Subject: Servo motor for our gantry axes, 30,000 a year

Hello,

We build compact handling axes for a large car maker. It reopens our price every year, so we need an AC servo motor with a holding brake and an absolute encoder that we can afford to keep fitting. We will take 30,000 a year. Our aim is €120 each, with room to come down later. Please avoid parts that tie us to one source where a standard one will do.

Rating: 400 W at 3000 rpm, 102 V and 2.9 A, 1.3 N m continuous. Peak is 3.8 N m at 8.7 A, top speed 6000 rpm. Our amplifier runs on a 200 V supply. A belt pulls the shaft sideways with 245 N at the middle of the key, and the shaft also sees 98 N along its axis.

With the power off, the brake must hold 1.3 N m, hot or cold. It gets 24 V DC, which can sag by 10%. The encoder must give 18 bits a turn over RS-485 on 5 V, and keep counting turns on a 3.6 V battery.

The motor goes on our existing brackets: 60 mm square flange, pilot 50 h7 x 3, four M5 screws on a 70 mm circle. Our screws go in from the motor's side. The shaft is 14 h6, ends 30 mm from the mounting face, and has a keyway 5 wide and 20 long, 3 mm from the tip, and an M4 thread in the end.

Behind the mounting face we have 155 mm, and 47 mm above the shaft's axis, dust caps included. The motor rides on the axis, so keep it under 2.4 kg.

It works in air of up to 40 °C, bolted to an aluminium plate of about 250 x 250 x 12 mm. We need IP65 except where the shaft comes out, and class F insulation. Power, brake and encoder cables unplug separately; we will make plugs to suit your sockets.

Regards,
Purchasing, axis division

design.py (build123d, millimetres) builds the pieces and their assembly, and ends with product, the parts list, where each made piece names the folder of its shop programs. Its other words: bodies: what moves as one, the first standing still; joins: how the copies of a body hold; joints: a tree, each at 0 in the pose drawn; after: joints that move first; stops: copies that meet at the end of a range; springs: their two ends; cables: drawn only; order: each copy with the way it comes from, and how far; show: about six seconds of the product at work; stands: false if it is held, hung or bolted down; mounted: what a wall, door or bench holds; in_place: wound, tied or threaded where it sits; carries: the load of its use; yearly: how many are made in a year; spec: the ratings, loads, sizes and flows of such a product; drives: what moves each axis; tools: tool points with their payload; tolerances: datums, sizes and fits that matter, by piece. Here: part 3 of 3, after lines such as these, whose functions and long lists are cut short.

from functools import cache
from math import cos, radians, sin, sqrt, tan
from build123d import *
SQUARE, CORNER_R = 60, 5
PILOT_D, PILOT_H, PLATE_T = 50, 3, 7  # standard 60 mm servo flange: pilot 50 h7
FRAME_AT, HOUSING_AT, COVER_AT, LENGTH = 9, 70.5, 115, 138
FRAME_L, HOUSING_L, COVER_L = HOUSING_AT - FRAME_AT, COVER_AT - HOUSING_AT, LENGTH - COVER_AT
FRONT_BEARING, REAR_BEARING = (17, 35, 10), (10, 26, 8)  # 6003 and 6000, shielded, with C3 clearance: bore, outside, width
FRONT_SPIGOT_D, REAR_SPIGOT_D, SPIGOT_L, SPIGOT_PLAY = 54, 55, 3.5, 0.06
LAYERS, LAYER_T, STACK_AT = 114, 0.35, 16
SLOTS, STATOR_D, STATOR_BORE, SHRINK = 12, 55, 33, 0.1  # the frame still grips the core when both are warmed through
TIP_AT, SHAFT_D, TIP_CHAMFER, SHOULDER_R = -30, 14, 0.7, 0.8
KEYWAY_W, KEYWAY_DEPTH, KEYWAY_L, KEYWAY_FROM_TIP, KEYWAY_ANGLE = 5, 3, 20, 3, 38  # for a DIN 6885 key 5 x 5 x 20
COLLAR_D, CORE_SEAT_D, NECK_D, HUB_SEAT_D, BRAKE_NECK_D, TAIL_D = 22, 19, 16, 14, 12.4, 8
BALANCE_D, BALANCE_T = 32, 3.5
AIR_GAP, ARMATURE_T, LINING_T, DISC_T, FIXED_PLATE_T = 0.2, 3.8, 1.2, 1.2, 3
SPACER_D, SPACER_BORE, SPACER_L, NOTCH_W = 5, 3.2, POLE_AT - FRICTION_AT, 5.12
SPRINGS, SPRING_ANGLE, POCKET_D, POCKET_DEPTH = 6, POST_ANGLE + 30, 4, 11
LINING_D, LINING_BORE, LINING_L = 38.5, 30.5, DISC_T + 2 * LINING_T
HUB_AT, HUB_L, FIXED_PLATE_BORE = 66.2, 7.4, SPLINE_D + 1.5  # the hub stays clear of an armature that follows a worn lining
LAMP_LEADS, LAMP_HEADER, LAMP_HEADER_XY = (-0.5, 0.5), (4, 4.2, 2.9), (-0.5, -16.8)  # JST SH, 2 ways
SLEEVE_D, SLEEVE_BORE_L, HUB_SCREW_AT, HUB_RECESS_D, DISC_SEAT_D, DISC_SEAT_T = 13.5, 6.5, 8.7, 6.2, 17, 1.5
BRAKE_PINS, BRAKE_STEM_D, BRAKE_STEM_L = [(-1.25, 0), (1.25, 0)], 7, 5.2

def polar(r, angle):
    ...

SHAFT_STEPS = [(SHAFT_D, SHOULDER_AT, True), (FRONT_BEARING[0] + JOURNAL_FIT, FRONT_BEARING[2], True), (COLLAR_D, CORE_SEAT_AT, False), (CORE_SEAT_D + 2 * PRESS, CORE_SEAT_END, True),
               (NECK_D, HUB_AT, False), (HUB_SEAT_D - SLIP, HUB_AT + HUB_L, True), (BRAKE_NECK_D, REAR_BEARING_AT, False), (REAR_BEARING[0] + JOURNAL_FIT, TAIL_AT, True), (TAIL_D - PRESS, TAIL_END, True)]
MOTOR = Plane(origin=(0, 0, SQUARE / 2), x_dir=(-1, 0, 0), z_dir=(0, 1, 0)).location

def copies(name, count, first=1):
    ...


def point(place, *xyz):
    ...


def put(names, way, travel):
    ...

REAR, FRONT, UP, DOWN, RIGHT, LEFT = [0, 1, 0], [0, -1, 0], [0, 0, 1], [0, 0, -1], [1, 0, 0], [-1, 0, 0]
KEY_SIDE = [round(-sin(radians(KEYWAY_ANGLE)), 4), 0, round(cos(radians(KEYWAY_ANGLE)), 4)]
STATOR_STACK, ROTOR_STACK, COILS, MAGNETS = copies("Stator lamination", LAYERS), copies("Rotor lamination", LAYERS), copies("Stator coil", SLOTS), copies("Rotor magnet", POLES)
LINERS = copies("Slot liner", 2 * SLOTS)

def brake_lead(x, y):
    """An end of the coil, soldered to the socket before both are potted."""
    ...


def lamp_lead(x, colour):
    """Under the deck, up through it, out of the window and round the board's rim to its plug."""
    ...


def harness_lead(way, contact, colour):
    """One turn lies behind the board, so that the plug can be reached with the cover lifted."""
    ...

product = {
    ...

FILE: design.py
    # Rails, all fused in the amplifier's cabinet, where the stop button cuts the phases and the brake's relay:
    #   phases U, V, W  102 V, 2.9 A, 8.7 A peak: power contacts, soldered straight to the connection ring, twelve coils in star
    #   earth           earth contact, on an M3 screw of its own in the frame
    #   brake           24 V, 0.33 A: brake contacts, coil socket, brake coil
    #   encoder         5 V, 60 mA, battery 3.6 V, RS-485 pair, shield: encoder contacts, harness, encoder board; the board feeds the lamp with 20 mA by its plug
    "cables": [
        *[brake_lead(*xy) for xy in BRAKE_PINS],
        lamp_lead(LAMP_LEADS[0], "red"), lamp_lead(LAMP_LEADS[1], "black"),
        *[harness_lead(way, contact, colour) for way, (contact, colour) in enumerate(((5, "red"), (2, "black"), (4, "orange"), (1, "blue"), (3, "white"), (0, "green")))],
    ],
    "order": [
        {"group": "rotor", "steps": [
            {"put": ["Shaft-1"]},  # the layers of both cores go on as counted stacks, not one by one
            put("Balance ring-1", REAR, 110),
            *[put(layer, REAR, 110) for layer in ROTOR_STACK],
            put(MAGNETS, REAR, 110),
            put("Balance ring-2", REAR, 70),
            {"put": ["Magnet wrap-1"], "in_place": "wound"},
            put("Hub key-1", KEY_SIDE, 15),
            put("Brake hub-1", REAR, 60)]},
        {"group": "winding", "steps": [
            {"put": STATOR_STACK[:1]},
            *[put(layer, REAR, 5) for layer in STATOR_STACK[1:]],
            put(LINERS[::2], REAR, 45), put(LINERS[1::2], REAR, 45),
            put(copies("Tooth insulator", SLOTS), FRONT, 8),
            put(copies("Tooth insulator", SLOTS, SLOTS + 1), REAR, 8),
            *[{"put": [coil], "in_place": "wound"} for coil in COILS],  # on the core opened straight at its hinges; it is then rolled shut on a mandrel and welded
            put("Connection ring-1", REAR, 8)]},
        {"group": "power connector", "steps": [{"put": ["Power receptacle-1"]}, put(copies("Power contact", 3), DOWN, 12), put("Power gasket-1", DOWN, 5)]},
        {"group": "brake connector", "steps": [{"put": ["Brake receptacle-1"]}, put(copies("Brake contact", 2), DOWN, 16), put(copies("Insert", 2), UP, 10), put("Brake receptacle O-ring-1", DOWN, 8)]},
        {"group": "encoder connector", "steps": [{"put": ["Encoder receptacle-1"]}, put(copies("Encoder contact", 9), DOWN, 12), put(copies("Insert", 2, 3), UP, 10), put("Encoder receptacle O-ring-1", DOWN, 5)]},
        {"group": "stator", "steps": [{"put": ["Stator frame-1"]}, put("Dowel-1", FRONT, 8), put("Dowel-2", REAR, 8), put("Core pin-1", UP, 8), put("@winding", REAR, 65),
                                      {"put": ["Core pin sealant-1"], "in_place": "poured"},  # once the frame has cooled on the core
                                      put("Earth contact-1", UP, 15), put("Earth washer-1", UP, 15), put("Earth screw-1", UP, 15),
                                      put("@power connector", UP, 18), put(copies("Power receptacle screw, thread lock", 2), UP, 14),  # the three tails are soldered from the open rear
                                      {"put": ["Encapsulation-1"], "in_place": "poured"}]},
        {"group": "brake coil", "steps": [{"put": ["Brake bobbin-1"]}, {"put": ["Brake coil-1"], "in_place": "wound"}]},
        {"group": "friction disc", "steps": [{"put": ["Brake disc-1"]}, put("Brake lining-1", FRONT, 5)]},  # it is pressed on in its mould
        {"group": "brake", "steps": [
            {"put": ["Magnet body-1"]}, put("@brake coil", FRONT, 25), put("Coil socket-1", UP, 8), {"put": ["Coil potting-1"], "in_place": "poured"},
            put(copies("Brake spring", SPRINGS), FRONT, 20), put(copies("Brake spacer", 3), FRONT, 10), put("Armature-1", FRONT, 15),
            put("@friction disc", FRONT, 10), put("Fixed plate-1", FRONT, 10), put(copies("Plate screw, thread lock", 3), FRONT, 20)]},
        {"group": "brake section", "steps": [{"put": ["Brake housing-1"]}, put("@brake", FRONT, 45), put(copies("Brake screw, thread lock", 3), REAR, 20), put("Rear O-ring-1", FRONT, 8),
                                             put("@brake connector", UP, 14), put(copies("Small spring washer", 2), UP, 10), put(copies("Brake receptacle screw, thread lock", 2), UP, 14)]},
        {"group": "lamp holder", "steps": [{"put": ["Encoder base-1"]}, put("Encoder lamp-1", REAR, 12)]},
        {"group": "read head", "steps": [{"put": ["Encoder board-1"]}, put("Photodetector-1", FRONT, 5), put("Grating-1", FRONT, 5), put(["Harness socket-1", "Lamp socket-1"], REAR, 5)]},
        {"group": "cover", "steps": [{"put": ["Encoder cover-1"]}, put(copies("Insert", 2, 5), UP, 8),
                                     put("@encoder connector", UP, 10), put(copies("Encoder receptacle screw, thread lock", 2), UP, 14)]},  # harness and plug go through the window first
        {"group": "body", "steps": [  # each bearing is pressed with the shaft's other end on the anvil, so that no force passes through balls
            {"put": ["@rotor"]},
            put("@brake section", REAR, 60),  # with the brake energised, so that the disc finds the spline
            put("Bearing shim-1", REAR, 18),
            put(["Rear bearing inner ring-1", "Rear bearing outer ring-1"], REAR, 18),
            put("Bearing retainer-1", REAR, 10),
            put(copies("Retainer screw, thread lock", 3), REAR, 14),
            put("@stator", FRONT, 108),  # on a guide, with the shaft between centres, since the magnets pull sideways
            put(["Front bearing inner ring-1", "Front bearing outer ring-1"], FRONT, 45)]},  # it is wider than the stator's bore, and keeps the stator on
        {"put": ["Front flange-1"]},
        put("Wave washer-1", REAR, 16),
        put("Front O-ring-1", REAR, 8),
        put("@body", REAR, 48),
        put(copies("Spring washer", 4), REAR, 10),
        put(copies("Tie screw", 4), REAR, 122),
        put("@lamp holder", REAR, 10),
        put("Encoder shim-1", REAR, 16),
        put("Encoder hub-1", REAR, 16),
        put("Hub screw, thread lock-1", REAR, 16),
        put("Code disc-1", REAR, 8),  # centred under a microscope while the shaft turns
        put("Turn magnet-1", REAR, 8),
        put("@read head", REAR, 6),
        put(copies("Board screw", 3), REAR, 12),
        put("Lamp plug-1", DOWN, 8),
        put(copies("Base screw, thread lock", 3), REAR, 24),  # through the notches, with the read head lit and held on its track
        put("Harness plug-1", UP, 20),
        put("Cover gasket-1", REAR, 20),
        put("@cover", REAR, 22),
        put(copies("Spring washer", 4, 5), REAR, 22),
        put(copies("Cover screw", 4), REAR, 32),
        put(["Power cap-1", "Brake cap-1", "Encoder cap-1"], UP, 10),
    ],
    "tools": [{"on": "Shaft-1", "at": point(MOTOR, 0, 0, TIP_AT + KEYWAY_FROM_TIP + KEYWAY_L / 2), "payload_kg": 25}],
    "tolerances": {
        "Front flange": {"general": "ISO 2768-fH", "datums": [[0, PILOT_D / 2 + 2, 0], [0, PILOT_D / 2, -1]],
                         "features": [{"at": [0, PILOT_D / 2, -1], "size": "h7"}, {"at": [0, FRONT_BEARING[1] / 2, 5], "size": "H6", "position": 0.02, "ra": 0.8},
                                      {"at": [0, (FRONT_SPIGOT_D - SPIGOT_PLAY) / 2, FRAME_AT + 2], "size": "h7", "position": 0.02}]},
        "Stator frame": {"general": "ISO 2768-fH", "datums": [[0, STATOR_D / 2 + 1.5, 0], [0, FRONT_SPIGOT_D / 2, 3]],
                         "features": [{"at": [0, FRONT_SPIGOT_D / 2, 3], "size": "H7"}, {"at": [0, -STATOR_D / 2, FRAME_L / 2], "size": "H6", "position": 0.02}]},
        "Brake housing": {"general": "ISO 2768-fH", "datums": [[0, REAR_SPIGOT_D / 2 + 1.5, 0], [0, (REAR_SPIGOT_D - SPIGOT_PLAY) / 2, -2]],
                          "features": [{"at": [0, (REAR_SPIGOT_D - SPIGOT_PLAY) / 2, -2], "size": "h7"}, {"at": [0, REAR_BEARING[1] / 2, HOUSING_L - 4], "size": "H6", "position": 0.02, "ra": 0.8}]},
        # the three sizes that make the brake's air gap
        **{name: {"datums": [[0, r, 0]], "features": [{"at": [0, r, length], "place": within}]}
           for name, r, length, within in (("Brake lining", LINING_D / 2 - 2, LINING_L, 0.02), ("Armature", LINING_D / 2, ARMATURE_T, 0.01), ("Brake spacer", SPACER_D / 2 - 0.4, SPACER_L, 0.01))},
        **{name: {"features": [{"at": [0, -bore / 2, z], "size": "H7"}]}
           for name, bore, z in (("Balance ring", CORE_SEAT_D, BALANCE_T / 2), ("Brake hub", HUB_SEAT_D, HUB_L / 2), ("Encoder hub", TAIL_D, SLEEVE_BORE_L / 2))},
        # the punched seats of both cores: their dies are gauged, so that no stack goes on loose
        "Stator lamination": {"features": [{"at": [*polar((STATOR_D + SHRINK) / 2, 90 / SLOTS), LAYER_T / 2], "size": [-0.04, 0.04]}]},
        "Rotor lamination": {"features": [{"at": [0, -CORE_SEAT_D / 2, LAYER_T / 2], "size": [-0.025, 0.03]}]},
        # the output end is h6; the other ground seats are drawn in the middle of their fits: k5 at both bearings, s6 under the core, f7 and f6 under the hubs
        "Shaft": {"general": "ISO 2768-fH", "features": [{"at": [0, -d / 2, end - 3], "size": band, "position": 0.02, "ra": 0.8}
                                                         for (d, end, _), band in zip([step for step in SHAFT_STEPS if step[2]], ("h6", "js5", "js6", "js7", "js5", "js6"))]},
    },
    "show": [{"move": {"brake": AIR_GAP}, "seconds": 0.5}, {"move": {"shaft": 720}, "seconds": 2.5}, {"move": {"shaft": 630}, "seconds": 0.8},
             {"move": {"shaft": 0}, "seconds": 2}, {"move": {"brake": 0}, "seconds": 0.5}],
    "stands": False,
    "mounted": ["Front flange-1"],
    "carries": [{"on": ["Shaft-1"], "newtons": 245}],
    "spec": {"grams": 2100, "size": [SQUARE, LENGTH - TIP_AT, None], "volts": 102, "watts": 400, "ip": 65, "rpm": 6000,
             "mates": [["Front flange-1", "PCD 70"], ["Shaft-1", "M4"]],
             "loads": [{"on": "Shaft-1", "newtons": 98, "way": REAR, "at": point(MOTOR, 0, 0, TIP_AT)}, {"joint": "shaft", "newton_metres": 3.8}]},
}
